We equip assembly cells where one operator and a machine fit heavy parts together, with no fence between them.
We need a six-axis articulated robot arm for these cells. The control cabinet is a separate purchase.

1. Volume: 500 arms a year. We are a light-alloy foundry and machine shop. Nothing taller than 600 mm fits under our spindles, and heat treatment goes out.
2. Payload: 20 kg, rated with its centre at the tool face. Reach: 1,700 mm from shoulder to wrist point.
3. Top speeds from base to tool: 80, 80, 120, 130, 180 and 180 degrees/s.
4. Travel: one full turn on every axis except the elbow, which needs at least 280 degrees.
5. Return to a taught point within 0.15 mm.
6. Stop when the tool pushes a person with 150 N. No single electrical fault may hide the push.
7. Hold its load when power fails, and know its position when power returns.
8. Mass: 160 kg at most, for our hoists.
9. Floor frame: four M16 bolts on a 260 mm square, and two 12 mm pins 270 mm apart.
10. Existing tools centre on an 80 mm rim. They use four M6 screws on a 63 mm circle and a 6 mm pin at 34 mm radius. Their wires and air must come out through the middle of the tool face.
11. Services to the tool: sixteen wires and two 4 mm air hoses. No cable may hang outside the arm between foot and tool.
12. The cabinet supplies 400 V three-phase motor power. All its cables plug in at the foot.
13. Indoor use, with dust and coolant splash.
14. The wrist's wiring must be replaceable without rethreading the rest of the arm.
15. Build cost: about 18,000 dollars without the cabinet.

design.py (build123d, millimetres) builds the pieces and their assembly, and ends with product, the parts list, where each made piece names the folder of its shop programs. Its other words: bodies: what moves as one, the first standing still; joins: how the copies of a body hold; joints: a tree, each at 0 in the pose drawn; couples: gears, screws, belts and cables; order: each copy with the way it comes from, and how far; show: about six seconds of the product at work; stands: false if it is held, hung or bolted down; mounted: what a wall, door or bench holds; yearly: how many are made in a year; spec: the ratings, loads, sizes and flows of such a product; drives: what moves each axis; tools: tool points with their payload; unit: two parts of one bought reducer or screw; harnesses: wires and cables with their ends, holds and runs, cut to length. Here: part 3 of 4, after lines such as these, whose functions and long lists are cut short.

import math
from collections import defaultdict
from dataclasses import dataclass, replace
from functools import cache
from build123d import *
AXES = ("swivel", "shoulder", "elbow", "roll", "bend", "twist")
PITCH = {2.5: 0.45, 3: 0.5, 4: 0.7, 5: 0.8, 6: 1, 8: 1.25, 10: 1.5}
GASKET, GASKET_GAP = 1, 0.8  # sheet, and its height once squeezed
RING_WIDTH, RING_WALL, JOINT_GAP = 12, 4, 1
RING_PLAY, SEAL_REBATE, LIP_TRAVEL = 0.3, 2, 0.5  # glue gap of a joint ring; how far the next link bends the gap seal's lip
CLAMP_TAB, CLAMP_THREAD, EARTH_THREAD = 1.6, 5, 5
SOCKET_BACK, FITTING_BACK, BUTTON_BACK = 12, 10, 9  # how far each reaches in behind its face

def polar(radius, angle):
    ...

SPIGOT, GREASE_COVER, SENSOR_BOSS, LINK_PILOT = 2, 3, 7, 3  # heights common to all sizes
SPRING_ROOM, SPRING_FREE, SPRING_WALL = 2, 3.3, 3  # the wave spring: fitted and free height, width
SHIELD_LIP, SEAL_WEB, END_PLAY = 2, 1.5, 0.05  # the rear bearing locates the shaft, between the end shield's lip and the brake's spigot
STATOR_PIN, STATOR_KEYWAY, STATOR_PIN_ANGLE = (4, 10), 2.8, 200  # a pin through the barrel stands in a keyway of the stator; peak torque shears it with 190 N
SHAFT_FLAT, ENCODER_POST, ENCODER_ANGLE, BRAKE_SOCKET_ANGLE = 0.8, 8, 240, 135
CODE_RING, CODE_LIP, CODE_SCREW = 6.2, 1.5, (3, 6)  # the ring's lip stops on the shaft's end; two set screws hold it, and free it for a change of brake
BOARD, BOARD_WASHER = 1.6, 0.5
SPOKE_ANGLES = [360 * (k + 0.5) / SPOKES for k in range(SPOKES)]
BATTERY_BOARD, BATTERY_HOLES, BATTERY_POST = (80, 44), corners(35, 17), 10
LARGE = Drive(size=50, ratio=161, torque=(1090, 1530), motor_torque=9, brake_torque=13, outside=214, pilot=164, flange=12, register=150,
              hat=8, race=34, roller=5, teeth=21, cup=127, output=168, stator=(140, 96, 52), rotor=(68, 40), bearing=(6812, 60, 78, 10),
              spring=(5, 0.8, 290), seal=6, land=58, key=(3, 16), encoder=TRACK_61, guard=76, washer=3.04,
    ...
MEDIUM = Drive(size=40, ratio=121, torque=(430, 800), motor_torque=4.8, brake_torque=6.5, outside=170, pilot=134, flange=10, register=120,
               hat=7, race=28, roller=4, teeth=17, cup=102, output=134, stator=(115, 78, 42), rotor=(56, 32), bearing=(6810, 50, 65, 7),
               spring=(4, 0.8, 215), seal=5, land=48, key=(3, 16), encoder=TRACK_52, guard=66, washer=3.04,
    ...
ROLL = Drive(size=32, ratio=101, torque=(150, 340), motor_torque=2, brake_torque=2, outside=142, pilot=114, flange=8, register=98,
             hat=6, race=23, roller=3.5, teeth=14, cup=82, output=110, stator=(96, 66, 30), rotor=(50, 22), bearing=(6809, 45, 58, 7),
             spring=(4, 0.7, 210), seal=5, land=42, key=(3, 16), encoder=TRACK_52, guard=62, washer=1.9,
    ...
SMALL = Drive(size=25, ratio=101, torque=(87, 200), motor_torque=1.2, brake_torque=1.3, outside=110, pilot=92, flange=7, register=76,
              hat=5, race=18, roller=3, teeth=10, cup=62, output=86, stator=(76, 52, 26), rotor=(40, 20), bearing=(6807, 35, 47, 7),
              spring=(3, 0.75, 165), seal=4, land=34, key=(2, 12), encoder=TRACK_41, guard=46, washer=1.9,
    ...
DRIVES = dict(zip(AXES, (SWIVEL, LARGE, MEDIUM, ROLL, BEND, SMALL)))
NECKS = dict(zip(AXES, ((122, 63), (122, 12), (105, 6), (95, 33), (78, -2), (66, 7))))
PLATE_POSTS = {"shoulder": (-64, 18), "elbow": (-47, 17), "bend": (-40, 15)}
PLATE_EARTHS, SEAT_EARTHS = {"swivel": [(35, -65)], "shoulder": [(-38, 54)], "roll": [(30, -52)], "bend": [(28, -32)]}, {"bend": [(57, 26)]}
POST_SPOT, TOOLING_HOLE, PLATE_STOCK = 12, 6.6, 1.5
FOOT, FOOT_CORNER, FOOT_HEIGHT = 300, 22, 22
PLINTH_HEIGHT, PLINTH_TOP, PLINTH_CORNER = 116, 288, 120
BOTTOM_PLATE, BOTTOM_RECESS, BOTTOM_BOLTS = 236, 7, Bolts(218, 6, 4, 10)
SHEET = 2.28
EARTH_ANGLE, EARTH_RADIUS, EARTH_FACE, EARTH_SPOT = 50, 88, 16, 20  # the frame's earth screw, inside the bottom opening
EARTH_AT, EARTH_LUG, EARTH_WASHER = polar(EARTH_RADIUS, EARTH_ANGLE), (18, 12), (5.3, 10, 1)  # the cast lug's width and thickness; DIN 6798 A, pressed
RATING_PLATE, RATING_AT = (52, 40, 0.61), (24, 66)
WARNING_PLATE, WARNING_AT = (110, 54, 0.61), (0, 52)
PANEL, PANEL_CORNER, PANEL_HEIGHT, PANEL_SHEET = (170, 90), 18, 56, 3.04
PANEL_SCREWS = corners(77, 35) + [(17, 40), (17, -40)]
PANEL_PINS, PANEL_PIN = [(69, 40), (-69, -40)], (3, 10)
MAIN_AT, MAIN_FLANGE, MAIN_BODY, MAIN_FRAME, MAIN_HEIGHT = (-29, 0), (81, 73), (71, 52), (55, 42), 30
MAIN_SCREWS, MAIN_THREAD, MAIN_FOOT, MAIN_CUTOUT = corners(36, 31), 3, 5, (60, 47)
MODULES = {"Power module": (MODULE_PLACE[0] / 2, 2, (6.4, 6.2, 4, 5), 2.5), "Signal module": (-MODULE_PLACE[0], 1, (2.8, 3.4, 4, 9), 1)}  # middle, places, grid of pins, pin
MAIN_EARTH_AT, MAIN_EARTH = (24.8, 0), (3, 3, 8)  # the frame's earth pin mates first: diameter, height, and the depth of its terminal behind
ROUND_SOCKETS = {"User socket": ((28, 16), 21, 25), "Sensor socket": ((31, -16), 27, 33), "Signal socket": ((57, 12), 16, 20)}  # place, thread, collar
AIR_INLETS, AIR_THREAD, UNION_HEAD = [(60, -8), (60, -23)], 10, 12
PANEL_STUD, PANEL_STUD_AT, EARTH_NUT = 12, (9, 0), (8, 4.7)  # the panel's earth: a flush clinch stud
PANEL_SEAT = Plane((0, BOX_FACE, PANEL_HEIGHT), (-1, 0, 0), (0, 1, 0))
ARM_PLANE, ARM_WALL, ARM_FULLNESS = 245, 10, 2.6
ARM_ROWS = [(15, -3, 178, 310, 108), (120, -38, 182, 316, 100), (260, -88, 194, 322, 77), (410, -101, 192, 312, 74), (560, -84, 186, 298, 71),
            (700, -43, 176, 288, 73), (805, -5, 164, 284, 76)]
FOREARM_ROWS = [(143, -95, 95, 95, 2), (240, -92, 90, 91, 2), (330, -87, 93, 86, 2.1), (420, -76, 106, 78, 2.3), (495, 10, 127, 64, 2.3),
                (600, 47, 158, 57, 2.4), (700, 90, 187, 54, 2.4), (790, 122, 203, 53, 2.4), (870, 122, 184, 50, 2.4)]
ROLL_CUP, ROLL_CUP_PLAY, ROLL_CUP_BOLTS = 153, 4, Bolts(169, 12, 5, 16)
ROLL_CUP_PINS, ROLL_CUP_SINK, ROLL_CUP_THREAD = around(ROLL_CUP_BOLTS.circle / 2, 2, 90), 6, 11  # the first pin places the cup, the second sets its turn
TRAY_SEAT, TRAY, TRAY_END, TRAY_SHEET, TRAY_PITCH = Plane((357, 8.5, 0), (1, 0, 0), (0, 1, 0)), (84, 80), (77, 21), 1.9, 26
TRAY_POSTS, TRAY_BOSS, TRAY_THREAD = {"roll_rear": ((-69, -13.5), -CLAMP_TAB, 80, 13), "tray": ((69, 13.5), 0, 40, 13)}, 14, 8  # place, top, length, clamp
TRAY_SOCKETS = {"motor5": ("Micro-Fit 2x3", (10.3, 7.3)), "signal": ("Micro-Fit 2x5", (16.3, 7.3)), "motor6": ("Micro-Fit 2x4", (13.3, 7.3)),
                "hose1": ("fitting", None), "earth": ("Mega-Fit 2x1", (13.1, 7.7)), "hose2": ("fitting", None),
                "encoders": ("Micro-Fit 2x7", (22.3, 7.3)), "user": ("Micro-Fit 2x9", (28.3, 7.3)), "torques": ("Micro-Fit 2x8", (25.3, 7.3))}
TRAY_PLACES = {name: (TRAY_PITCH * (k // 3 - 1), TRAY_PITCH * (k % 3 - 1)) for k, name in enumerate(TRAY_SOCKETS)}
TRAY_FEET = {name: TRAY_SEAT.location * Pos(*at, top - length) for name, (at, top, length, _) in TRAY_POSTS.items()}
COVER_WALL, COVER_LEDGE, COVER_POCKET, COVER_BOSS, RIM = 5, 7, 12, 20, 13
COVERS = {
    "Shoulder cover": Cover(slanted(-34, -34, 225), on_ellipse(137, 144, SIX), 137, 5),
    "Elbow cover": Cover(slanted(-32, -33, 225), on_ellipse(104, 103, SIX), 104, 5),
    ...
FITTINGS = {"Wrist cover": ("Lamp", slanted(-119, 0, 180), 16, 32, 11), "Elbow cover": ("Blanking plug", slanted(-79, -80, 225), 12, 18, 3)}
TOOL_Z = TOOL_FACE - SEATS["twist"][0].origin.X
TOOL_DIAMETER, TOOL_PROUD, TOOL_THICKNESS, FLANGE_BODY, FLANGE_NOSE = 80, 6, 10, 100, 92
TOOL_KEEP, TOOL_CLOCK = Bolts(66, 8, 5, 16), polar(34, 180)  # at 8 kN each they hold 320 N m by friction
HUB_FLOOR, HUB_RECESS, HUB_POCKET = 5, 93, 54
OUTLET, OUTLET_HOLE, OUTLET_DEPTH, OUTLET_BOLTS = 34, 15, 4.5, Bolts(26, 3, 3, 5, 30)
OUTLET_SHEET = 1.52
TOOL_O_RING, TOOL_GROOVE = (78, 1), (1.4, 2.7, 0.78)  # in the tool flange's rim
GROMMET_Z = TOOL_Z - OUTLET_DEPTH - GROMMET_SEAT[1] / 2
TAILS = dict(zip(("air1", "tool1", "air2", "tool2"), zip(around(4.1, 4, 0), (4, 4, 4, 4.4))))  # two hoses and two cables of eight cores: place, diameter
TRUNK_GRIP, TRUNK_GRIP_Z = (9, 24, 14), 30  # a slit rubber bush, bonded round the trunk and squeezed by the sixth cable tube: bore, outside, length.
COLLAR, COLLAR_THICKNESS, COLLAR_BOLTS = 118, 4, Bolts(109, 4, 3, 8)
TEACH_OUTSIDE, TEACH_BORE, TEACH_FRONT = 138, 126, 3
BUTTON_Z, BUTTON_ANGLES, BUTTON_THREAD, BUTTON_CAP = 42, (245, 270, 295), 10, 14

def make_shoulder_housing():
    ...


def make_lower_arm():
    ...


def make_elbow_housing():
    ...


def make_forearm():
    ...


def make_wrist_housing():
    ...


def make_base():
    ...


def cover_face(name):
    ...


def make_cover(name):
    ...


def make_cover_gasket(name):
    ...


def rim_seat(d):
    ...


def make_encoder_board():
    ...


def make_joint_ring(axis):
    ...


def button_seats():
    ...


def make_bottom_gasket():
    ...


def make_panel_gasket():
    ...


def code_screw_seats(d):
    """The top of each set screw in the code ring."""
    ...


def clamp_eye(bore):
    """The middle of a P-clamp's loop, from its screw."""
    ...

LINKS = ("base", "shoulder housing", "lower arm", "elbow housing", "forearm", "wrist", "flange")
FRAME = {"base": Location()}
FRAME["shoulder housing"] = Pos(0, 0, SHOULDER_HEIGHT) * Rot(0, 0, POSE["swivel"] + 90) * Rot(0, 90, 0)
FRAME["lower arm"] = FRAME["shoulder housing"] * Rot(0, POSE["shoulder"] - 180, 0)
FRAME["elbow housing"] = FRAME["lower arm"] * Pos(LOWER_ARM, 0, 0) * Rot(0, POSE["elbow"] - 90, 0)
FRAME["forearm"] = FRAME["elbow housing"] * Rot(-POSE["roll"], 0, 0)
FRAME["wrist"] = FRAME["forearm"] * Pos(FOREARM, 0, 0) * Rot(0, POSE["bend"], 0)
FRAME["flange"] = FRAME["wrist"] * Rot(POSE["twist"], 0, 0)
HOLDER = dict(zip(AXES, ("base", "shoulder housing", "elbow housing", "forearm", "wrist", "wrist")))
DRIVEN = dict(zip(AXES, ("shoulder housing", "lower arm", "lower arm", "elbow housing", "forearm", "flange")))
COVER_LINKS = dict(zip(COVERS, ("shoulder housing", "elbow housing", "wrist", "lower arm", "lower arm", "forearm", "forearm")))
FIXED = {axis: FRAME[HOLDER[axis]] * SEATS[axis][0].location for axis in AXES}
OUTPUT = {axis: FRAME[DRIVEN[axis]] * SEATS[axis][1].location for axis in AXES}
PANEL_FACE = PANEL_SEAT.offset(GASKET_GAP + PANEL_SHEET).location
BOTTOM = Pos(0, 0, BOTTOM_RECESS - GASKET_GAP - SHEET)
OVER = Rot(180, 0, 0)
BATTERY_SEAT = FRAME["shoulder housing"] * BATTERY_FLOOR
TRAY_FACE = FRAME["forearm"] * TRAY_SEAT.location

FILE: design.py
EARTH_SEATS = {"base": Pos(*EARTH_AT, EARTH_FACE) * OVER,
               **{DRIVEN[axis]: OUTPUT[axis] * Pos(*at, DRIVES[axis].z_link + DRIVES[axis].plate + PLATE_STOCK * (axis not in PLATE_POSTS)) for axis, (at,) in PLATE_EARTHS.items()},
               **{HOLDER[axis]: FIXED[axis] * Pos(*at, -DRIVES[axis].ledge) * OVER for axis, (at,) in SEAT_EARTHS.items()}}
PANEL_EARTH = PANEL_FACE * Pos(*PANEL_STUD_AT, -PANEL_SHEET) * OVER
MAIN_SEAT = PANEL_FACE * Pos(*MAIN_AT)

# Harness clamps behind the brakes and on the hub plates: length of the post, bore.
REAR_CLAMPS = {"swivel": (30, 18), "shoulder": (140, 18), "elbow": (100, 16), "bend": (110, 13)}
PLATE_CLAMPS = {"shoulder": (40, 16), "elbow": (30, 16), "bend": (15, 13)}
LOOPS = {"shoulder": 50, "elbow": 36, "bend": 40}  # radius of the three-quarter turn by which the harness passes from one axis to the next, under each large cover
LOOP_STRETCH = {"bend": 28}  # the wrist's loop reaches back into its cover, which lengthens the straight run on the sixth axis


def point(frame, *at):
    return [round(v, 4) for v in (frame * Pos(*at)).position]


def way(frame, *along):
    return [round(v, 7) for v in (frame * Pos(*along)).position - frame.position]


def rear_clamp(axis):
    return FIXED[axis] * Pos(*DRIVES[axis].clamp_post, DRIVES[axis].z_back) * OVER


def plate_clamp(axis):
    return OUTPUT[axis] * Pos(*PLATE_POSTS[axis], DRIVES[axis].z_link + DRIVES[axis].plate)


# ================================================================== bill of materials
def made(name, material, finish):
    PIECES[name] = {"folder": name.lower().replace(" ", "_"), "material": material, "finish": finish}


def bought(name, title, material, finish, grams, **more):
    PIECES[name] = {"bought": title, "material": material, "finish": finish, "grams": grams, **more}


def threads(size, z0, z1, places=((0, 0),), male=False, pitch=None):
    return [{"male": male, "d": size, "pitch": pitch or PITCH[size], "from": [*at, z0], "to": [*at, z1]} for at in places]


PIECES, WHITE, RUBBER = {}, "#f2f3f3 paint", ("rubber NBR", "black rubber")
for name in ("Base", "Shoulder housing", "Lower arm", "Elbow housing", "Forearm", "Wrist housing", *COVERS):
    made(name, "aluminium A356", WHITE)
for name in (*COVERS, "Panel", "Bottom"):
    made(f"{name} gasket", "rubber NBR", "grey rubber")
for diameter in sorted({2 * NECKS[axis][0] for axis in AXES[:5]}):
    made(f"Joint ring {diameter}", "PC-ABS", "#1f3f94 plastic")
    bought(f"Gap seal {diameter}", f"V-ring face seal for a {diameter - 2 * RING_WALL} mm spigot", *RUBBER, diameter // 50)
made("Battery board", "FR4", "green plastic")
made("Connector panel", "steel DC01", "light grey paint")
made("Bottom plate", "steel DC01", "zinc steel")

made("Outlet plate", "stainless steel 304", "stainless steel")
made("Plug tray", "stainless steel 304", "stainless steel")
made("Grommet", *RUBBER)
made("Roll cup", "aluminium 6061-T6", "aluminium")
made("Rating plate", "stainless steel 304", "stainless steel")
made("Warning plate", "stainless steel 304", "stainless steel")
made("Flange hub", "aluminium 6061-T6", WHITE)
made("Tool flange", "steel C45", "nickel")
made("Teaching ring", "acetal (POM)", "#f2f3f3 plastic")
for d in (LARGE, MEDIUM, ROLL, SMALL):
    n, g = d.size, d.grams
    for name in ("Motor housing", "End shield", "Grease cover"):
        made(f"{name} {n}", "aluminium 6061-T6", "aluminium")
    for name, finish in (("Motor shaft", "steel"), ("Torque sensor", "nickel")):
        made(f"{name} {n}", "alloy steel 42CrMo4", finish)  # from quenched and tempered stock
    for name in ("Cable tube", "Hub washer"):
        made(f"{name} {n}", "stainless steel 304", "stainless steel")
    for name in (f"Amplifier board {n}", f"Encoder board {d.encoder.track}"):
        made(name, "FR4", "green plastic")
    made(f"Tube bush {n}", "acetal (POM)", "black plastic")
    gear = f"strain wave reducer, hat type, size {n}, {d.ratio - 1}:1, with crossed roller output bearing"
    motor = f"frameless servo motor {d.stator[0]} x {d.stator[2]}, 400 V, {d.motor_torque} N m, with keyway, and a Pt1000 with reinforced insulation on its earthed core"
    brake = f"spring-applied holding brake {d.brake[0]} x {d.brake[1]}, 24 V, {d.brake_torque} N m"
    bearing = "ball bearing {}-2Z, {} x {} x {}".format(*d.bearing)
    bought(f"Flexspline {n}", gear, "steel", "steel", g["flexspline"])
    bought(f"Circular spline {n}", gear, "steel", "blackened steel", g["spline"])
    bought(f"Wave generator {n}", gear, "steel", "steel", g["wave"])
    bought(f"Output bearing outer {n}", gear, "steel", "steel", g["outer"])
    bought(f"Output bearing inner {n}", gear, "steel", "steel", g["inner"], threads=threads(d.rim.size, d.z_spline, rim_seat(d) - d.rim.length - 3, d.rim.places))
    bought(f"Stator {n}", motor, "steel", "copper", g["stator"])
    bought(f"Rotor {n}", motor, "steel", "nickel", g["rotor"])
    bought(f"Brake body {n}", brake, "steel", "blackened steel", g["brake"], threads=threads(2.5, d.z_back, d.z_back + 7, d.encoder_posts) + threads(CLAMP_THREAD, d.z_back, d.z_back + 8.5, [d.clamp_post]))
    bought(f"Brake disc {n}", brake, "steel", "brown plastic", g["disc"])
    bought(f"Bearing outer ring {n}", bearing, "steel", "steel", round(0.7 * g["bearing"]))
    bought(f"Bearing inner ring {n}", bearing, "steel", "steel", round(0.3 * g["bearing"]))
    bought(f"Wave spring {n}", f"wave spring for a {d.bearing[2]} mm bearing, {d.spring[0]} waves, {SPRING_FREE} high when free, {d.spring[2]} N at {SPRING_ROOM}",
           "spring steel", "blackened steel", round(d.bearing[2] * d.spring[1] / 14, 1), flexible=True)
    bought(f"Code ring {n}", f"magnetic nonius ring {d.tail} x {d.encoder.outside} on a set-screw hub, {d.encoder.pairs}/{d.encoder.pairs - 1} pole pairs, {d.encoder.pole} mm poles", "steel", "dark grey plastic", g["ring"],
           threads=[{"male": False, "d": CODE_SCREW[0], "pitch": PITCH[CODE_SCREW[0]], "from": point(seat.location, 0, 0, (d.encoder.outside - d.tail) / 2 - CODE_SCREW[1]),
                     "to": point(seat.location, 0, 0, -CODE_SCREW[1])} for seat in code_screw_seats(d)])
    bought("Key {}x{}".format(*d.key), "parallel key DIN 6885 A {0} x {0} x {1}".format(*d.key), "steel", "steel", round(d.key[0] ** 2 * d.key[1] / 130, 1))
    for shaft, _ in d.clips:
        bought(f"Retaining ring {shaft}", f"light single-turn retaining ring (circlip) for a {shaft} mm shaft", "spring steel", "blackened steel", round(shaft / 21, 1), flexible=True)
    for name, shaft in (("Motor seal", d.land), ("Output seal", d.nose)):
        bought(f"{name} {n}", f"FKM radial lip seal {shaft} x {shaft + 2 * d.seal} x {d.seal}", "rubber FKM", "brown rubber", shaft // 8)  # up to 7 m/s
    if d.shim:
        bought(f"Friction shim {n}", f"diamond-nickel friction shim {d.link_pilot} x {d.sensor[3]} x {d.shim}", "steel", "nickel", round(d.sensor[3] / 22, 1))
bought("Strain gauge", "foil strain gauge, 1 k half bridge in shear pattern, with ribbon leads", "polyimide", "orange plastic", 0.02, flexible=True)
bought("Gauge coat", "neutral-cure silicone coating for strain gauges, poured", "silicone", "white rubber", 0.15)
CLAMPS = [*REAR_CLAMPS.values(), *PLATE_CLAMPS.values(), *(post[2:] for post in TRAY_POSTS.values())]
CLAMP_POSTS = sorted({length for length, _ in CLAMPS})
for name, size, length in [("Encoder post", 2.5, ENCODER_POST), ("Battery post", 3, BATTERY_POST)] + [(f"Clamp post {n}", CLAMP_THREAD, n) for n in CLAMP_POSTS]:
    bought(name, f"hexagon spacer M{size} x {length}, male-female", "steel", "zinc steel", round(size * size * length / 55, 1),
           threads=threads(size, 0, -size - 2, male=True) + threads(size, length, length - 2 * size - 0.5))
for _, bore in CLAMPS:
    bought(f"Cable clamp {bore}", f"rubber-lined steel P-clip DIN 3016, {bore} mm", "steel", "zinc steel", bore // 2)
bought("Earth lock washer", "serrated lock washer DIN 6798 A 5.3", "spring steel", "zinc steel", 0.3)
PIECES["Earth screw"] = {"bought": "ISO4762 M5x12"}
PIECES["Earth stud"] = {"bought": f"STUD M{EARTH_THREAD}x{PANEL_STUD}"}
PIECES["Earth nut"] = {"bought": f"ISO4032 M{EARTH_THREAD}"}
PIECES["Set screw"] = {"bought": "ISO4026 M{}x{}".format(*CODE_SCREW)}
PIECES["Board washer"] = {"bought": "NYLON M2.5"}
bought("Trunk grip", "slit sealing insert for a cable gland, {} x {} x {}".format(*TRUNK_GRIP), *RUBBER, 6)
bought("Main socket", "rectangular heavy-duty connector, bulkhead housing with a frame for three module places and a leading earth contact", "aluminium", "dark grey paint", 205)
bought("Power module", "heavy-duty connector double module (Han EEE type), 20 crimp pins, 500 V 16 A, 6 kV impulse", "PC", "grey plastic", 40)
bought("Signal module", "heavy-duty connector high-density module, 36 crimp pins for 0.08 to 0.5 mm2, 32 V 4 A", "PC", "grey plastic", 15)
for (name, (_, thread, _)), ways in zip(ROUND_SOCKETS.items(), (20, 37, 6)):
    bought(name, f"round panel connector M{thread}, {ways}-way", "brass", "nickel", 2 * thread, threads=threads(thread, 0, -SOCKET_BACK, male=True, pitch=1))
for thread in (AIR_THREAD, *(socket[1] for socket in ROUND_SOCKETS.values())):
    bought(f"Panel nut {thread}", f"thin panel nut M{thread} x 1", "brass", "nickel", thread // 4, threads=threads(thread, 0, 3, pitch=1))
bought("Air inlet", "bulkhead union, M5 to 4 mm push-in", "brass", "nickel", 11, threads=threads(AIR_THREAD, 0, -SOCKET_BACK, male=True, pitch=1) + threads(5, 5, -1))
bought("Hose union", "bulkhead union, 4 mm push-in at both ends", "brass", "nickel", 14, threads=threads(AIR_THREAD, 0, -SOCKET_BACK, male=True, pitch=1))
bought("Air plug", "slotted pipe plug M5", "brass", "nickel", 2, threads=threads(5, 0, -4, male=True))
bought("Lamp", "LED dome lamp M16, green, 24 V 0.5 W", "PC", "#7fd6a8 plastic", 14, threads=threads(FITTINGS["Wrist cover"][2], 0, -FITTING_BACK, male=True, pitch=1))
bought("Blanking plug", "blanking plug M12 x 1", "PA6", "grey plastic", 2, threads=threads(FITTINGS["Elbow cover"][2], 0, -FITTING_BACK, male=True, pitch=1))
bought("Button", "sealed momentary push button M10, 24 V 0.1 A", "PC", "grey plastic", 4, threads=threads(BUTTON_THREAD, 0, -BUTTON_BACK, male=True, pitch=1))

# ================================================================== assembly, in its order
# The cap screws are class 12.9. All screws but the earth screws go in with thread locker, and the tool flange and the roll cup are bedded in
# anaerobic flange sealant; the joins leave both out
PLACES, BODIES, JOINS, GROUPS, PARTS = defaultdict(list), defaultdict(list, base=[]), [], [], defaultdict(dict)


def copy(piece, body, place):
    PLACES[piece].append(place)
    BODIES[body].append(f"{piece}-{len(PLACES[piece])}")
    return BODIES[body][-1]


class Bench:
    """The steps that build one group. A piece comes along its own Z: from above for a positive travel, from below for a negative one."""

    def __init__(self, name):
        self.name, self.steps = name, []

    def step(self, copies, frame, travel):
        self.steps.append({"put": copies, "from": way(frame, 0, 0, math.copysign(1, travel)), "travel": abs(travel)} if self.steps else {"put": copies})
        return copies

    def put(self, piece, body, place, travel=30, **joins):
        name, = self.step([copy(piece, body, place)], place, travel)
        JOINS.extend([name, other, how] for how, other in joins.items())
        return name

    def pattern(self, piece, body, frame, places, z, travel, turn=Location()):
        return self.step([copy(piece, body, frame * Pos(*at, z) * turn) for at in places], frame * turn, travel)

    def screws(self, size, length, body, frame, places, z, turn=Location(), button=False, pocket=0):
        piece = f"{'Button screw' if button else 'Screw'} M{size}x{length}"
        PIECES[piece] = {"bought": f"{'ISO7380' if button else 'ISO4762'} M{size}x{length}"}
        return self.pattern(piece, body, frame, places, z, length + pocket + 5, turn)

    def bolt(self, bolts, body, frame, z, turn=Location(), button=False):
        return self.screws(bolts.size, bolts.length, body, frame, bolts.places, z, turn, button)

    def dowel(self, size, body, place, into):
        piece = "Dowel {}x{}".format(*size)
        PIECES[piece] = {"bought": "ISO2338 {}x{}".format(*size)}
        self.put(piece, body, place * Pos(0, 0, -size[1] / 2), press=into)

    def o_ring(self, bore, cord, body, place, travel=80):
        PIECES[f"O ring {bore}x{cord}"] = {"bought": f"ORING {bore}x{cord}", "material": "rubber NBR"}
        self.put(f"O ring {bore}x{cord}", body, place, travel)

    def clip(self, shaft, z, body, frame, travel):
        self.put(f"Retaining ring {shaft}", body, frame * Pos(0, 0, z + END_PLAY / 2), travel)

    def take(self, group, frame, travel):
        GROUPS.append({"group": group.name, "steps": group.steps})
        self.step(["@" + group.name], frame, travel)

    def clamp(self, body, foot, length, bore):
        self.put(f"Clamp post {length}", body, foot, 10)
        name = self.put(f"Cable clamp {bore}", body, foot * Pos(0, 0, length), 10)
        self.screws(CLAMP_THREAD, 10, body, foot, [(0, 0)], length + CLAMP_TAB)
        return name

    def earth(self, body, travel):
        """The ring lug lies between the two, and takes no height"""
        self.put("Earth lock washer", body, EARTH_SEATS[body], travel)
        PARTS[body]["earth"] = self.put("Earth screw", body, EARTH_SEATS[body] * Pos(0, 0, EARTH_WASHER[2]), travel)


def build_drive(axis):
    d, b, parts = DRIVES[axis], Bench(f"{axis} drive"), PARTS[axis]
    n, fixed, output, holder, driven, rotor = d.size, FIXED[axis], OUTPUT[axis], HOLDER[axis], DRIVEN[axis], f"{axis} rotor"

    def bearing(bench, z, travel):
        """Pressed onto the shaft by its inner ring; the outer ring slides in its bore."""
        _, inner = bench.step([copy(f"Bearing outer ring {n}", holder, fixed * Pos(0, 0, z)), copy(f"Bearing inner ring {n}", rotor, fixed * Pos(0, 0, z))], fixed, travel)
        JOINS.append([inner, shaft, "press"])

    # motor
    spindle = Bench(f"{axis} shaft")
    shaft = spindle.put(f"Motor shaft {n}", rotor, fixed)
    parts["rotor"] = spindle.put(f"Rotor {n}", rotor, fixed, -110, glue=shaft)
    bearing(spindle, d.z_bearing, 90)
    housing = b.put(f"Motor housing {n}", holder, fixed)
    parts["stator"] = b.put(f"Stator {n}", holder, fixed, -70, press=housing)
    b.dowel(STATOR_PIN, holder, fixed * d.stator_pin.location * Pos(0, 0, STATOR_PIN[1] / 2 + 0.2), housing)
    b.put(f"Wave spring {n}", holder, fixed * Pos(0, 0, d.z_spring), -80)
    b.take(spindle, fixed, -190)
    b.put(f"End shield {n}", holder, fixed, -60)
    b.bolt(d.shield, holder, fixed, d.z_brake, OVER)
    bearing(b, d.z_rear, -60)
    b.clip(*d.clips[0], rotor, fixed, -45)
    b.put(f"Motor seal {n}", holder, fixed * Pos(0, 0, d.z_seal + d.seal) * OVER, -80, press=housing)
    # brake and encoder
    parts["brake"], _ = b.step([copy(f"Brake body {n}", holder, fixed), copy(f"Brake disc {n}", rotor, fixed)], fixed, -45)
    b.bolt(d.brake_bolts, holder, fixed, d.z_back, OVER)
    b.put(f"Code ring {n}", rotor, fixed, -20)
    for seat in code_screw_seats(d):
        b.put("Set screw", rotor, fixed * seat.location, 12)
    b.pattern("Encoder post", holder, fixed, d.encoder_posts, d.z_back, 15, OVER)
    parts["encoder"] = b.put(f"Encoder board {d.encoder.track}", holder, fixed * Rot(0, 0, ENCODER_ANGLE) * Pos(d.encoder.r_chip, 0, d.z_back - ENCODER_POST) * OVER)
    b.screws(2.5, 6, holder, fixed, d.encoder_posts, d.z_back - ENCODER_POST - BOARD, OVER)
    # gear; the wave generator enters the flexspline from its toothed end
    b.put("Key {}x{}".format(*d.key), rotor, fixed * d.key_seat.location, 10, press=shaft)
    b.o_ring(d.register + 4, d.cord, holder, fixed * Pos(0, 0, d.flange + 0.4 * d.cord))
    parts[holder], _, _, parts[driven] = b.step([copy(f"Flexspline {n}", holder, fixed), copy(f"Output bearing outer {n}", holder, fixed),
                                                 copy(f"Output bearing inner {n}", driven, output), copy(f"Circular spline {n}", driven, output)], fixed, 85)
    b.bolt(d.keep, holder, fixed, d.keep.length + 1.5)
    parts["wave"] = b.put(f"Wave generator {n}", rotor, fixed, 50)
    b.clip(*d.clips[1], rotor, fixed, 20)
    b.o_ring(d.cup + 3, d.cord, driven, output * Pos(0, 0, d.z_cover - 0.4 * d.cord))
    lid = Bench(f"{axis} grease cover")
    cover = lid.put(f"Grease cover {n}", driven, output)
    lid.put(f"Output seal {n}", driven, output * Pos(0, 0, d.z_cover - SPIGOT), -15, press=cover)
    b.take(lid, output, 20)
    # torque sensor: wired, coated and calibrated on its own, then screwed on through its board. The gauges' leads stand up until the board is on
    wheel, waists = Bench(f"{axis} sensor"), [output * Rot(0, 0, angle) * Pos(d.r_slot, 0, d.z_rim) for angle in SPOKE_ANGLES]
    sensor = parts["sensor"] = wheel.put(f"Torque sensor {n}", driven, output)
    parts["tube"] = wheel.put(f"Cable tube {n}", driven, output, -40, press=sensor)
    gauges = wheel.step([copy("Strain gauge", driven, waist) for waist in waists], output, 20)
    washers = wheel.pattern("Board washer", driven, output, d.amplifier_screws, d.z_rim, 20)  # captive: bonded on with the gauges
    parts["amplifier"] = wheel.put(f"Amplifier board {n}", driven, output * Pos(0, 0, d.z_rim + BOARD_WASHER))
    wheel.screws(2.5, 6, driven, output, d.amplifier_screws, d.z_rim + BOARD_WASHER + BOARD)
    coats = [copy("Gauge coat", driven, waist) for waist in waists]
    wheel.steps.append({"put": coats, "in_place": "poured"})
    JOINS.extend([[piece, sensor, "glue"] for piece in gauges + washers + coats] + [[gauge, parts["amplifier"], "solder"] for gauge in gauges])
    b.take(wheel, output, d.z_link - d.z_tube + 15)
    b.bolt(d.rim, driven, output, rim_seat(d))
    b.put(f"Tube bush {n}", driven, output * Pos(0, 0, d.z_tube), -20, press=parts["tube"], snap=parts["tube"])
    b.dowel(d.dowel, driven, output * Pos(*d.hub_dowel, d.z_link), sensor)
    if d.shim:
        b.put(f"Friction shim {n}", driven, output * Pos(0, 0, d.z_hub))
    if axis in REAR_CLAMPS:
        parts["rear clamp"] = b.clamp(holder, rear_clamp(axis), *REAR_CLAMPS[axis])
    return b


def seat_drive(b, axis, casting):
    d, fixed, holder, (radius, z) = DRIVES[axis], FIXED[axis], HOLDER[axis], NECKS[axis]
    b.dowel(d.dowel, holder, fixed * Pos(*d.mount_dowel, 0), casting)
    b.take(build_drive(axis), fixed, z - d.z_back + 190)
    b.bolt(d.mount, holder, fixed, d.z_heads)
    if axis != "twist":
        ring = b.put(f"Joint ring {2 * radius}", holder, fixed * Pos(0, 0, z), 130, glue=casting)
        b.put(f"Gap seal {2 * radius}", holder, fixed * Pos(0, 0, z + RING_WIDTH - SEAL_REBATE), 130, press=ring)


def bolt_link(b, axis):
    d = DRIVES[axis]
    b.put(f"Hub washer {d.size}", DRIVEN[axis], OUTPUT[axis] * Pos(0, 0, d.z_link + d.plate), 20)
    b.bolt(d.hub, DRIVEN[axis], OUTPUT[axis], d.z_link + d.plate + d.washer)
    if axis in PLATE_CLAMPS:
        PARTS[axis]["plate clamp"] = b.clamp(DRIVEN[axis], plate_clamp(axis), *PLATE_CLAMPS[axis])


def build_panel():
    b = Bench("panel")
    panel = b.put("Connector panel", "base", PANEL_FACE * Pos(0, 0, -PANEL_SHEET))
    b.put("Earth stud", "base", PANEL_EARTH * Pos(0, 0, -PANEL_SHEET), -20, press=panel)
    b.put("Earth lock washer", "base", PANEL_EARTH)
    PARTS["panel"]["earth"] = b.put("Earth nut", "base", PANEL_EARTH * Pos(0, 0, EARTH_WASHER[2]))
    socket = b.put("Main socket", "base", MAIN_SEAT)
    b.screws(MAIN_THREAD, 8, "base", MAIN_SEAT, MAIN_SCREWS, MAIN_FOOT)
    for name, (middle, *_) in MODULES.items():
        b.put(name, "base", MAIN_SEAT * Pos(middle, 0), 50, snap=socket)
    for name, at, thread in [(name, *socket[:2]) for name, socket in ROUND_SOCKETS.items()] + [("Air inlet", at, AIR_THREAD) for at in AIR_INLETS]:
        b.put(name, "base", PANEL_FACE * Pos(*at), 50)
        b.put(f"Panel nut {thread}", "base", PANEL_FACE * Pos(*at, -PANEL_SHEET) * OVER)
    b.pattern("Air plug", "base", PANEL_FACE, AIR_INLETS, 5, 30)
    return b


def fit_battery(b):
    body = "shoulder housing"
    b.pattern("Battery post", body, BATTERY_SEAT, BATTERY_HOLES, 0, 10)
    b.put("Battery board", body, BATTERY_SEAT * Pos(0, 0, BATTERY_POST), 20)
    b.screws(3, 5, body, BATTERY_SEAT, BATTERY_HOLES, BATTERY_POST + BOARD, button=True)


def tray_clamp(name):
    at, top, _, _ = TRAY_POSTS[name]
    return TRAY_FACE * (Pos(*at) * OVER if top else Pos(*at, TRAY_SHEET))


def fit_tray(b):
    body, tray = "forearm", Bench("plug tray")
    tray.put("Plug tray", body, TRAY_FACE)
    for at in (TRAY_PLACES["hose1"], TRAY_PLACES["hose2"]):
        tray.put("Hose union", body, TRAY_FACE * Pos(*at, TRAY_SHEET))
        tray.put(f"Panel nut {AIR_THREAD}", body, TRAY_FACE * Pos(*at) * OVER)
    for name, (_, _, length, _) in TRAY_POSTS.items():
        b.put(f"Clamp post {length}", body, FRAME[body] * TRAY_FEET[name], 10)
    PARTS["tray"]["roll_rear"] = b.put(f"Cable clamp {TRAY_POSTS['roll_rear'][3]}", body, tray_clamp("roll_rear"), -10)
    b.take(tray, TRAY_FACE, 130)
    PARTS["tray"]["tray"] = b.put(f"Cable clamp {TRAY_POSTS['tray'][3]}", body, tray_clamp("tray"), 10)
    for at, top, _, _ in TRAY_POSTS.values():
        b.screws(CLAMP_THREAD, 10, body, TRAY_FACE, [at], top + TRAY_SHEET + CLAMP_TAB)


def build_upper_arm():
    b, fixed, z = Bench("upper arm"), FIXED["roll"], NECKS["roll"][1]
    forearm = b.put("Forearm", "forearm", FRAME["forearm"])
    for at in ROLL_CUP_PINS:
        b.dowel(ROLL.dowel, "forearm", fixed * Pos(*at, z), forearm)
    cup = b.put("Roll cup", "forearm", fixed, 60)
    b.bolt(ROLL_CUP_BOLTS, "forearm", fixed, z + RING_WIDTH - ROLL_CUP_SINK)
    seat_drive(b, "roll", cup)
    fit_tray(b)
    elbow, = b.step([copy("Elbow housing", "elbow housing", FRAME["elbow housing"])], OUTPUT["roll"], 60)
    bolt_link(b, "roll")
    seat_drive(b, "elbow", elbow)
    return b


def build_flange():
    b, frame = Bench("flange"), OUTPUT["twist"]
    ring = b.put("Teaching ring", "flange", frame)
    for seat in button_seats():
        b.put("Button", "flange", frame * seat.location, 20)
    b.put("Flange hub", "flange", frame, -80)
    b.bolt(COLLAR_BOLTS, "flange", frame, SMALL.z_rim + TEACH_FRONT, button=True)
    bought("Flange seal", "NBR radial lip seal 124 x 132 x 4, ribbed case", *RUBBER, 9)
    b.put("Flange seal", "flange", frame * Pos(0, 0, NECKS["twist"][1] + JOINT_GAP), -15, press=ring)
    return b


def build_wrist():
    b, frame = Bench("wrist"), OUTPUT["twist"]
    housing = b.put("Wrist housing", "wrist", FRAME["wrist"])
    seat_drive(b, "twist", housing)
    seat_drive(b, "bend", housing)
    b.take(build_flange(), frame, 80)
    b.screws(SMALL.hub.size, 16, "flange", frame, SMALL.hub.places, SMALL.z_link + HUB_FLOOR)
    b.dowel(SMALL.dowel, "flange", frame * Pos(*TOOL_CLOCK, TOOL_Z - TOOL_THICKNESS), "Flange hub-1")
    b.put("Trunk grip", "flange", frame * Pos(0, 0, TRUNK_GRIP_Z), 55, press=PARTS["twist"]["tube"])
    return b


def build_arm():
    b, tool = Bench("arm"), OUTPUT["twist"]
    casting = b.put("Base", "base", FRAME["base"])
    for axis, piece in (("swivel", "Shoulder housing"), ("shoulder", "Lower arm")):
        seat_drive(b, axis, casting)
        casting, = b.step([copy(piece, DRIVEN[axis], FRAME[DRIVEN[axis]])], OUTPUT[axis], 120)
        bolt_link(b, axis)
    fit_battery(b)
    for axis, group in (("elbow", build_upper_arm), ("bend", build_wrist)):
        b.take(group(), OUTPUT[axis], -120)
        bolt_link(b, axis)
    PARTS["arm"]["last"] = b.steps[-1]["put"][-1]
    # with the harness laid: earth screws, panel, bottom, tool flange and covers
    squeezed = Pos(0, 0, (GASKET_GAP - GASKET) / 2)
    for body in EARTH_SEATS:
        b.earth(body, 200 if body == "shoulder housing" else 30)
    for at in PANEL_PINS:
        b.dowel(PANEL_PIN, "base", PANEL_SEAT.location * Pos(*at), "Base-1")
    b.put("Panel gasket", "base", PANEL_SEAT.location * squeezed)
    b.take(build_panel(), PANEL_FACE, 40)
    b.screws(4, 12, "base", PANEL_FACE, PANEL_SCREWS, 0, button=True)
    b.put("Bottom gasket", "base", BOTTOM * Pos(0, 0, SHEET) * squeezed, -30)
    b.put("Bottom plate", "base", BOTTOM, -30)
    b.bolt(BOTTOM_BOLTS, "base", BOTTOM, 0, OVER, button=True)
    flange = Bench("tool flange")
    flange.put("Tool flange", "flange", tool)
    flange.o_ring(*TOOL_O_RING, "flange", tool * Pos(0, 0, TOOL_Z - TOOL_THICKNESS + sum(TOOL_GROOVE[:2]) / 2), -20)
    b.take(flange, tool, 30)
    b.bolt(TOOL_KEEP, "flange", tool, TOOL_Z - TOOL_KEEP.size - 0.5)
    b.put("Grommet", "flange", tool * Pos(0, 0, GROMMET_Z), 20)
    b.put("Outlet plate", "flange", tool * Pos(0, 0, TOOL_Z - OUTLET_DEPTH), 20)
    b.bolt(OUTLET_BOLTS, "flange", tool, TOOL_Z - OUTLET_DEPTH + OUTLET_SHEET, button=True)
    for name, cover in COVERS.items():
        link = COVER_LINKS[name]
        face = FRAME[link] * cover_face(name).location
        b.put(f"{name} gasket", link, FRAME[link] * cover.seat.location * squeezed, 100)
        if name in FITTINGS:
            lid = Bench(name.lower())
            lid.put(name, link, face)
            lid.put(FITTINGS[name][0], link, FRAME[link] * FITTINGS[name][1].location)
            b.take(lid, face, 100)
        else:
            b.put(name, link, face, 100)
        b.screws(cover.size, cover.length, link, face, cover.screws, COVER_LEDGE, pocket=30)
    lean = Vector(0, (FOOT - PLINTH_TOP) / 2, PLINTH_HEIGHT - FOOT_HEIGHT).normalized()
    front = Plane((0, -FOOT / 2, FOOT_HEIGHT), (1, 0, 0), Vector(1, 0, 0).cross(lean))
    for name, (x, z), turn in (("Rating plate", RATING_AT, 0), ("Warning plate", WARNING_AT, 90)):
        b.put(name, "base", Rot(0, 0, turn) * front.location * Pos(x, z - FOOT_HEIGHT), glue="Base-1")
    return b


STEPS = build_arm().steps

# ================================================================== harness
# The controller is a cabinet of its own; its cables end at the base's sockets.
#   400 V three-phase: six servo amplifiers -> the main socket's power module -> U, V and W of each motor (5.5, 5.5, 3, 1.6, 1 and 1 A; at peak torque 7.7, 7.7, 5.6, 3.6, 2.3 and 2.3 A).
#   Earth: the main socket's frame -> 2.5 mm2 -> a welded splice -> each motor, and by 1.5 mm2 a ring lug on the panel and in each of the six castings;
#   0.07 ohm to the wrist. The flange carries 24 V at most.
#   24 V: six brake outputs -> the main socket's signal module, pins 1 to 12 -> each brake coil (1, 1, 0.7, 0.5, 0.4 and 0.4 A). The two-channel stop circuit drops amplifiers and brake outputs.
#   5 V, 0.1 A each: signal module, pins 13 to 36 -> each encoder board. Its RS-485 pair also reports the cell's voltage, and the Pt1000, which has a lead and a socket of its own.
#   3.6 V, under 1 mA: battery board -> the controller and two pole counters of each encoder board.
#   5 V, 70 mA each: sensor socket -> each amplifier board; each channel returns to the safety unit on an RS-485 pair of its own, and a missing telegram stops the arm.
#   24 V, 20 mA: signal socket -> lamp, and the three teaching buttons with their common.
#   User socket and air inlets -> sixteen wires and two hoses, which leave through the tool flange as four tails.
# Every phase is a screened core and every data pair is screened. All in the trunk is insulated for 600 V, and lies loose and greased in its braid,
# so that each member twists by itself. Counted on the stretch along the axis alone, full travel is 900 degrees a metre at the bend and the twist,
# and 640 or less elsewhere; the screened cores and pairs there bear 950 or more, and the wires 1,600. The hoses, of the maker's 4 mm, bear 500:
# they slide in the grease and share the twist over the whole run from clamp to clamp, which gives 300 to 500.
# The screens are drained on the sockets' shells, pass the tray on spare pins, and aren't listed
MOTOR_WIRES = {50: (0.75, 2.3, 5.5, "Mini-Fit 2x2", 1), 40: (0.5, 1.9, 3, "Mini-Fit 2x2", 0.7),
               32: (0.34, 1.7, 1.6, "Micro-Fit 2x2", 0.5), 25: (0.34, 1.7, 1, "Micro-Fit 2x2", 0.4)}  # mm2, diameter when screened, amps, plug, brake amps
INSULATION, DATA_PAIR = "PTFE 600 V flex", ("2x0.08 screened twisted-pair FEP 600 V robot cable", 1.9)
ENCODER_PINS, PROBE_PINS = ("+5V", "GND", "DATA_A", "DATA_B", "VBAT", "GND"), ("PROBE", "GND")
AMPLIFIER_PINS = ("A_P", "A_N", "+5V", "GND", "B_N", "B_P")
COLOURS = ("red", "black", "white", "blue", "yellow", "brown", "orange", "grey")
TOOL_TAIL, TAIL_BEND, TAIL_ANGLE = (60, 90), 50, 270  # the tails run straight out, and then aside, about 230 mm in all
JACKET = 15  # of each tail's jacket lies behind the grommet
KEYED = "a sleeve in the axis's colour, with its number"
TEACH_NETS = ("TEACH_24V", "TEACH1", "TEACH2", "TEACH3")  # at the buttons' plug pair, which lies under the tool flange
FLANGE_PAIR = OUTPUT["twist"] * Plane((-10.5, -2, SMALL.z_link + 8), (1, 0, 0), (0, 1, 0)).location
MODULE_ENDS = {"power": ("Power module", 16, 4), "control": ("Signal module", 4, 0.5)}  # piece, and the amps and mm2 that its contacts take
EARTH_SPLICE = (22, 96, 30)  # between the swivel's clamp and the panel, under a shrink sleeve
CROSSING = 8  # half of what parts the two legs of a loop
# Each earth lug: its end, the hold that its wire comes from, and the way that it leaves the screw.
EARTHS = {"base": ("earth1", "star", (-1, 0)), "shoulder housing": ("earth2", "shoulder_rear", (1, 0)), "lower arm": ("earth3", "shoulder_plate", (-1, 0)),
          "elbow housing": ("earth4", "elbow_rear", (0.6, 0.8)), "forearm": ("earth5", "bend_plate", (-1, 0)), "wrist": ("earth6", "bend_rear", (0, 1)), "panel": ("earth7", "star", (0, -1))}
# Free lengths, by the hold or plug at which each run ends.
CUT_LENGTHS = dict(shoulder_rear=600, shoulder_plate=505, elbow_plate=770, elbow_rear=408, roll_rear=460, bend_plate=465, bend_rear=360, hub=360,
                   power=150, control=155, star=48, frame=115, battery=180, user=155, sensor=150, signal=160, inlet1=160, inlet2=160, lamp=160, pair=50,
                   earth1=55, earth2=205, earth3=95, earth4=155, earth5=80, earth6=210, earth7=130,
                   motor1=115, brake1=130, encoder1=175, torque1=185, motor2=200, brake2=210, encoder2=185, torque2=212,
                   motor3=150, brake3=155, encoder3=135, torque3=160, motor4=135, brake4=135, encoder4=120, torque4=150,
                   motor5=155, brake5=152, encoder5=155, torque5=115, motor6=175, brake6=177, encoder6=185, torque6=38,
                   probe50=70, probe40=60, probe32=55, probe25=55, strip=35, buttons=68, button1=29, button2=12, button3=29,
                   motor5_socket=65, signal_socket=46, motor6_socket=65, hose1_socket=90, earth_socket=92, hose2_socket=90, encoders_socket=115, user_socket=110, torques_socket=115,
                   motor5_plug=115, signal_plug=115, motor6_plug=115, hose1_plug=90, earth_plug=92, hose2_plug=90, encoders_plug=68, user_plug=60, torques_plug=68,
                   jacket1=33, jacket2=33, tool1_outlet=JACKET, tool2_outlet=JACKET, air1_outlet=48, air2_outlet=48, air1=230, air2=230, tool1=235, tool2=225)
# Leads that are led round the trunk to their plugs.
LED_ROUND = {name: [point(frame, *at) for at in places] for name, frame, places in (
    ("torque2", OUTPUT["shoulder"], [(-15, -28, 176), (48, -14, 168)]), ("torque3", OUTPUT["elbow"], [(-10, -24, 144), (42, -12, 138)]),
    ("torque5", OUTPUT["bend"], [(-8, 20, 101), (28, 10, 96)]), ("encoder1", FIXED["swivel"], [(80, -8, -136), (82, -32, -133), (55, -44, -134), (0, -42, -136)]),
    ("torque6", OUTPUT["twist"], [(12, 6, 69), (19, 8, 69), (27, 5, 69)]), ("pair", OUTPUT["twist"], [(-5, 6, 60), (-8, 7, 67)]),
    ("brake5", FIXED["bend"], [(42, 12, -160), (24, 22, -122), (-8, 22, -98)]), ("brake6", FIXED["bend"], [(44, -14, -160), (30, -24, -122), (-12, -24, -100), (-34, -20, -76)]),
    ("motor4", FIXED["roll"], [(8, 24, -142), (6, 48, -112)]), ("brake4", FIXED["roll"], [(4, 22, -138), (-4, 42, -112), (-24, 32, -88)]),
    ("encoder4", FIXED["roll"], [(2, -22, -142), (-4, -42, -114)]))}


class Harness:
    def __init__(self, name, after):
        self.ends, self.holds, self.runs, self.wires, self.cables = {}, {}, [], [], []
        self.name, self.after = name, after

    def end(self, name, by, frame, at, out=(0, 0, -1), **more):
        self.ends[name] = {"by": by, "at": point(frame, *at), "out": way(frame, *out), "row": way(frame, 1, 0, 0), **more}

    def run(self, first, last, *points, cover=None):
        via = [first, CUT_LENGTHS.get(last, 0), *LED_ROUND.get(last, ()), *points, last]
        self.runs.append({"via": via, "cover": cover} if cover else via)

def flange_harness():
    """From the teaching buttons, through the hub and between its screws' heads, to a plug."""
    h, d, tool = Harness("Flange", f"Button-{len(BUTTON_ANGLES)}"), SMALL, OUTPUT["twist"]
    h.end("pair", "PicoBlade 4", FLANGE_PAIR, (0, 0, 0), mates="Wrist.pair", body="flange", after=PARTS["arm"]["last"], fitted_in_place=True)
    h.holds["buttons"] = {"at": point(tool, 0, -48, BUTTON_Z + 2), "along": way(tool, 0, 0, 1), "body": "flange"}
    h.run("pair", "buttons", *[point(tool, *at) for at in ((-8, -19, d.z_link + 8), (-5, -27, d.z_link + 7.5), (0, -31, d.z_link + 2), (0, -39, d.z_rim + 5))])
    for k, seat in enumerate(button_seats(), 1):
        h.end(f"button{k}", "solder", tool * seat.location, (0, 0, -BUTTON_BACK), on=f"Button-{k}", pitch=3)
        h.run("buttons", f"button{k}")
        h.wires.append([TEACH_NETS[k], f"pair.{k + 1}", f"button{k}.1", f"AWG28 {COLOURS[k + 1]} PTFE", 0.01])
        h.wires.append([TEACH_NETS[0], f"button{k - 1}.2" if k > 1 else "pair.1", f"button{k}.2", "AWG28 brown PTFE", 0.03])
    return vars(h)


def probe_harness(axis):
    """The Pt1000's own lead, from the stator to the encoder board."""
    h, d = Harness(f"Probe {axis}", PARTS[axis]["encoder"]), DRIVES[axis]
    h.end("lead", "lead", FIXED[axis], (*d.probe_lead, d.z_back + 4), on=PARTS[axis]["stator"], pitch=1.2)
    h.ends[f"probe{d.size}"] = {"board": PARTS[axis]["encoder"], "ref": "J2"}
    h.run("lead", f"probe{d.size}", point(FIXED[axis], 0, d.probe_lead[1] - 6 * (d.size == SMALL.size), d.z_back - 12), cover="sleeve")
    h.wires += [[net, f"lead.{pin}", f"probe{d.size}.{pin}", f"AWG26 {COLOURS[3 - pin]} {INSULATION}", 0.002] for pin, net in enumerate(PROBE_PINS, 1)]
    return vars(h)


def trunk_harnesses():
    """The arm's harness, from the base's sockets to the tray under the forearm's hatch, and the wrist's, from there to the tool."""
    arm, wrist = Harness("Arm", PARTS["arm"]["last"]), Harness("Wrist", PARTS["arm"]["last"])
    tool, forearm, taken = OUTPUT["twist"], FRAME["forearm"], defaultdict(int)

    def free_pin(plug):
        taken[plug] += 1
        return taken[plug]

    def owner(name):
        return arm if name in arm.ends or name in arm.holds else wrist

    def branch(start, name, *place, cover=None, **more):
        """A plug, or without a place a board's socket, and the run to it."""
        h = owner(start)
        if place:
            h.end(name, *place, **more)
        else:
            h.ends[name] = {"ref": "J1", **more}
        h.run(start, name, cover=cover)

    def connect(first, last, cores, pair=None, cable=None):
        """Wires, or a cable's cores: net, pin, pin, size and colour, amps. On their way into the wrist they take the next pins of a plug pair."""
        legs = [(owner(first), first, last, cores)]
        if owner(first) is not owner(last):
            pins = [free_pin(f"{pair}_plug") for _ in cores]
            legs = [(arm, first, f"{pair}_socket", [(net.split(">")[0], a, pin, *rest) for (net, a, _, *rest), pin in zip(cores, pins)]),
                    (wrist, f"{pair}_plug", last, [(net, pin, b, *rest) for (net, _, b, *rest), pin in zip(cores, pins)])]
        for h, start, end, leg in legs:
            if cable:
                h.cables.append({"kind": cable[0], "d": cable[1], "from": start, "to": end} | ({"cores": [[net, str(a), str(b), *rest] for net, a, b, *rest in leg]} if leg else {}))
            else:
                h.wires += [[net, f"{start}.{a}", f"{end}.{b}", f"{kind} {INSULATION}", amps] for net, a, b, kind, amps in leg]

    def through(axis):
        """Along the cable tube, from the brake to the driven link."""
        d = DRIVES[axis]
        return [point(FIXED[axis], 0, 0, z) for z in (d.z_tube + 3, 0, d.z_link + 3)]

    def loop(axis):
        """The loop's two legs from its clamp: a quarter turn to this axis, and a half turn to the axis that crosses it."""
        d, radius, (post, bore) = DRIVES[axis], LOOPS[axis], REAR_CLAMPS[axis]
        x, z = d.clamp_post[0], d.z_back - post - clamp_eye(bore)[2] + radius
        quarter, half = ([point(FIXED[axis], x + polar(radius, angle)[0] + stretch * min(k / 2, 1), side * CROSSING * k / len(angles), z + polar(radius, angle)[1])
                          for k, angle in enumerate(angles, 1)] for side, stretch, angles in ((-1, 0, (225, 180)), (1, LOOP_STRETCH.get(axis, 0), (-45, 0, 45, 90))))
        return quarter, half

    for side, clamps, foot in (("rear", REAR_CLAMPS, rear_clamp), ("plate", PLATE_CLAMPS, plate_clamp)):
        for axis, (post, bore) in clamps.items():
            (wrist if axis == "bend" else arm).holds[f"{axis}_{side}"] = {
                "by": PARTS[axis][f"{side} clamp"], "at": point(foot(axis) * Pos(0, 0, post), *clamp_eye(bore)), "along": way(foot(axis), 1, 0, 0)}
    for h, name in zip((arm, wrist), TRAY_POSTS):
        h.holds[name] = {"by": PARTS["tray"][name], "at": point(tray_clamp(name), *clamp_eye(TRAY_POSTS[name][3])), "along": way(forearm, 1, 0, 0)}
    wrist.holds["hub"] = {"by": "Trunk grip-1", "at": point(tool, 0, 0, TRUNK_GRIP_Z), "along": way(tool, 0, 0, 1)}

    # the trunk; spiral wrap keeps it off the cast walls of the two beams
    arm.run("swivel_rear", "shoulder_rear", *through("swivel"), *loop("shoulder")[1][::-1], cover="braid")
    arm.run("shoulder_rear", "shoulder_plate", *loop("shoulder")[0], *through("shoulder"), cover="braid")
    arm.run("shoulder_plate", "elbow_plate", *[point(FRAME["lower arm"], x, ARM_PLANE + 20, bow) for x, bow, *_ in ARM_ROWS[2:5]], cover="spiral")
    arm.run("elbow_plate", "elbow_rear", *through("elbow")[::-1], *loop("elbow")[0][::-1], cover="braid")
    arm.run("elbow_rear", "roll_rear", *loop("elbow")[1], *through("roll")[::-1], cover="braid")
    wrist.run("tray", "bend_plate", *[point(forearm, x, (y0 + y1) / 2, 0) for x, y0, y1, *_ in FOREARM_ROWS[5:7]], cover="spiral")
    wrist.run("bend_plate", "bend_rear", *through("bend")[::-1], *loop("bend")[0][::-1], cover="braid")
    wrist.run("bend_rear", "hub", *loop("bend")[1], *through("twist")[:2], cover="braid")
    for name, (by, window) in TRAY_SOCKETS.items():
        for h, start, half, other, side, z in ((arm, "roll_rear", "socket", "Wrist.{}_plug", -1, TRAY_SHEET - SOCKET_BACK), (wrist, "tray", "plug", "Arm.{}_socket", 1, TRAY_SHEET + UNION_HEAD)):
            held = {"mates": other.format(name), "body": "forearm"} if window else {"on": f"Hose union-{name[-1]}", "keyed": "one hose is blue, the other black"}
            branch(start, f"{name}_{half}", by, TRAY_FACE, (*TRAY_PLACES[name], TRAY_SHEET if window else z), (0, 0, side), **held)

    # the base's sockets; their crimp contacts are pushed into the housings after threading
    for name, (piece, amps, section) in MODULE_ENDS.items():
        middle, _, (*_, columns, rows), _ = MODULES[piece]
        branch("swivel_rear", name, f"heavy-duty {columns * rows}", MAIN_SEAT, (middle, 0, -SOCKET_BACK), on="Main socket-1", drawn=f"{piece}-1", amps=amps, mm2=section, fitted_in_place=True)
    for (piece, (at, *_)), by in zip(ROUND_SOCKETS.items(), ("M23 20", "M23 37", "M17 6")):
        branch("swivel_rear", piece.split()[0].lower(), by, PANEL_FACE, (*at, -SOCKET_BACK), on="Connector panel-1", drawn=f"{piece}-1", amps=5, fitted_in_place=True)
    arm.ends["star"] = {"by": "splice", "at": list(EARTH_SPLICE), "along": [0, 1, 0]}
    arm.run("swivel_rear", "star")
    branch("star", "frame", "ferrule", MAIN_SEAT, (*MAIN_EARTH_AT, -SOCKET_BACK), on="Main socket-1")
    connect("frame", "star", [("PE", 1, 1, "2.5 mm2 green-yellow", 0)])
    branch("shoulder_rear", "battery", board="Battery board-1", fitted_in_place=True)

    # lamp, and the plug for the teaching buttons
    branch("bend_rear", "lamp", "JST PH 2", FRAME["wrist"] * FITTINGS["Wrist cover"][1].location, (0, 0, -FITTING_BACK), on="Lamp-1")
    branch("hub", "pair", "PicoBlade 4", FLANGE_PAIR, (0, 0, 0), (0, 0, 1), mates="Flange.pair", body="flange")
    connect("signal", "lamp", [("LAMP+", 1, 1, "AWG26 red", 0.02), ("LAMP-", 2, 2, "AWG26 black", 0.02)], "signal")
    connect("signal", "pair", [(net, pin + 2, pin, f"AWG28 {COLOURS[pin]}", 0.03) for pin, net in enumerate(TEACH_NETS, 1)], "signal")

    # the sixth sensor's pairs lose their screens where they leave the tube
    wrist.ends["strip"] = {"by": "strip", "at": point(tool, 5.5, 5, SMALL.z_link + 1), "along": way(tool, 0.3, 0.1, 1), "body": "flange"}
    wrist.run("hub", "strip")

    for k, (axis, d) in enumerate(DRIVES.items(), 1):
        size, screened, amps, plug, brake_amps = MOTOR_WIRES[d.size]
        motor, brake, encoder, amplifier = f"motor{k}", f"brake{k}", f"encoder{k}", f"torque{k}"
        behind = "bend_rear" if axis == "twist" else f"{axis}_rear"
        branch(behind, motor, plug, FIXED[axis], (*d.motor_socket, d.z_back + 4), on=PARTS[axis]["stator"], keyed=KEYED)
        branch(behind, brake, "JST XH 2", FIXED[axis] * d.brake_socket.location, (0, 0, -3), on=PARTS[axis]["brake"], keyed=KEYED)
        branch(behind, encoder, board=PARTS[axis]["encoder"], keyed=KEYED)
        branch({"swivel": "shoulder_rear", "roll": "elbow_rear", "twist": "strip"}.get(axis, f"{axis}_plate"), amplifier, board=PARTS[axis]["amplifier"], keyed=KEYED,
               cover=None if axis == "twist" else "sleeve")
        for pin, (phase, colour) in enumerate(zip("UVW", ("red", "white", "blue")), 1):
            connect("power", motor, [(f"{phase}{k}", free_pin("power"), pin, colour, amps)], motor, (f"1x{size} screened FEP 600 V robot cable", screened))
        connect("star", motor, [("PE", 1, 4, f"{size} mm2 green-yellow", 0)], motor)
        connect("control", brake, [(f"BRAKE{k}{sign}", 2 * k + pin - 2, pin, f"AWG24 {COLOURS[pin + 3]}", brake_amps) for pin, sign in enumerate("+-", 1)], "signal")
        connect("battery", encoder, [(ENCODER_PINS[pin - 1], 2 * k + pin - 6, pin, f"AWG28 {COLOURS[pin + 1]}", 0.001) for pin in (5, 6)], "encoders")
        row = 2 * len(AXES) + 4 * (k - 1)  # behind the brakes, each encoder has a row of the signal module
        connect("control", encoder, [(ENCODER_PINS[pin - 1], row + pin, pin, f"AWG26 {COLOURS[pin - 1]}", 0.1) for pin in (1, 2)], "encoders")
        connect("control", encoder, [("{0}{1}>{0}".format(ENCODER_PINS[pin - 1], k), row + pin, pin, COLOURS[pin - 1], 0.05) for pin in (3, 4)], "encoders", DATA_PAIR)
        last = "strip" if axis == "twist" else amplifier
        connect("sensor", last, [(AMPLIFIER_PINS[pin - 1], free_pin("sensor"), pin, f"AWG28 {COLOURS[pin - 3]}", 0.07) for pin in (3, 4)], "torques")
        for pins in ((1, 2), (5, 6)):
            connect("sensor", last, [("{0}{1}>{0}".format(AMPLIFIER_PINS[pin - 1], k), free_pin("sensor"), pin, COLOURS[pin - 3], 0.03) for pin in pins], "torques", DATA_PAIR)
    connect("strip", "torque6", [(net, pin, pin, f"AWG28 {COLOURS[pin - 3]}", 0.07) for pin, net in enumerate(AMPLIFIER_PINS, 1)])

    # earths: the base and the panel each have a wire, and a third goes from link to link, twin-crimped in their lugs
    for body, (name, start, out) in EARTHS.items():
        seat = EARTH_SEATS.get(body, PANEL_EARTH)
        branch(start, name, "ring M5", seat, (0, 0, EARTH_WASHER[2]), (*out, 0), on=PARTS[body]["earth"], row=way(seat, 0, 0, 1))
        before = EARTHS[LINKS[LINKS.index(body) - 1]][0] if body in LINKS[2:] else "star"
        connect(before, name, [("PE", 1, 1, "1.5 mm2 green-yellow", 0)], "earth")

    # user wires and air. The wires take their jackets inside the flange; the user cuts the tails to his tool, and puts on his own plugs and fittings
    (straight, aside), turn = TOOL_TAIL, Vector(*polar(1, TAIL_ANGLE))
    for name, (at, _) in TAILS.items():
        radius = TAIL_BEND - Vector(at).dot(turn)
        bend = [Vector(*at, TOOL_Z + straight + polar(radius, angle)[1]) + turn * (radius - polar(radius, angle)[0]) for angle in (0, 45, 90)]
        wrist.holds[f"{name}_outlet"] = {"by": "Grommet-1", "at": point(tool, *at, GROMMET_Z), "along": way(tool, 0, 0, 1), "after": "Grommet-1"}
        wrist.end(name, "open", tool, tuple(bend[-1] + turn * aside), tuple(-turn), body="flange")
        wrist.run(f"{name}_outlet", name, *[point(tool, *p) for p in bend])
    for k, size in enumerate((0.2, 0.3), 1):
        (at, diameter), nets = TAILS[f"tool{k}"], list(enumerate(range(8 * k - 7, 8 * k + 1), 1))
        wrist.ends[f"jacket{k}"] = {"by": "strip", "at": point(tool, *at, GROMMET_Z - JACKET), "along": way(tool, 0, 0, 1), "body": "flange"}
        wrist.run("hub", f"jacket{k}")
        wrist.run(f"jacket{k}", f"tool{k}_outlet")
        connect("user", f"jacket{k}", [(f"USER{pin}", pin, core, f"{size} mm2 {COLOURS[core % 8]}", 0.5) for core, pin in nets], "user")
        connect(f"jacket{k}", f"tool{k}", [(f"USER{pin}", core, core, COLOURS[core % 8], 0.5) for core, pin in nets], cable=(f"8x{size} PUR robot cable", diameter))
    for k, at in enumerate(AIR_INLETS, 1):
        branch("swivel_rear", f"inlet{k}", "fitting", PANEL_FACE, (*at, -SOCKET_BACK), on=f"Air inlet-{k}")
        wrist.run("hub", f"air{k}_outlet")
        connect(f"inlet{k}", f"air{k}", [], f"hose{k}", ("PU hose 4x2.5", 4))
    return [vars(arm), vars(wrist)]


if __name__ == "__main__":
    def placed(piece, shape):
        return [place * shape for place in PLACES[piece]]

    assembly = Compound(children=[
        *placed("Base", make_base()),  # Base
        *placed("Shoulder housing", make_shoulder_housing()),  # Shoulder housing
        *placed("Lower arm", make_lower_arm()),  # Lower arm
        *placed("Elbow housing", make_elbow_housing()),  # Elbow housing
        *placed("Forearm", make_forearm()),  # Forearm
        *placed("Wrist housing", make_wrist_housing()),  # Wrist housing
        *placed("Shoulder cover", make_cover("Shoulder cover")),  # Shoulder cover
        *placed("Elbow cover", make_cover("Elbow cover")),  # Elbow cover
        *placed("Wrist cover", make_cover("Wrist cover")),  # Wrist cover
        *placed("Lower cap", make_cover("Lower cap")),  # Lower cap
        *placed("Upper cap", make_cover("Upper cap")),  # Upper cap
        *placed("Forearm cap", make_cover("Forearm cap")),  # Forearm cap
        *placed("Hatch", make_cover("Hatch")),  # Hatch
        *placed("Shoulder cover gasket", make_cover_gasket("Shoulder cover")),  # Shoulder cover gasket
        *placed("Elbow cover gasket", make_cover_gasket("Elbow cover")),  # Elbow cover gasket
        *placed("Wrist cover gasket", make_cover_gasket("Wrist cover")),  # Wrist cover gasket
        *placed("Lower cap gasket", make_cover_gasket("Lower cap")),  # Lower cap gasket
        *placed("Upper cap gasket", make_cover_gasket("Upper cap")),  # Upper cap gasket
        *placed("Forearm cap gasket", make_cover_gasket("Forearm cap")),  # Forearm cap gasket
        *placed("Hatch gasket", make_cover_gasket("Hatch")),  # Hatch gasket
        *placed("Panel gasket", make_panel_gasket()),  # Panel gasket
        *placed("Bottom gasket", make_bottom_gasket()),  # Bottom gasket
        *placed("Joint ring 156", make_joint_ring("bend")),  # Joint ring 156
        *placed("Joint ring 190", make_joint_ring("roll")),  # Joint ring 190
        *placed("Joint ring 210", make_joint_ring("elbow")),  # Joint ring 210
        *placed("Joint ring 244", make_joint_ring("swivel")),  # Joint ring 244
        *placed("Encoder board 61", make_encoder_board()),  # Encoder board 61
        *placed("Encoder board 52", make_encoder_board()),  # Encoder board 52
        *placed("Encoder board 41", make_encoder_board()),  # Encoder board 41
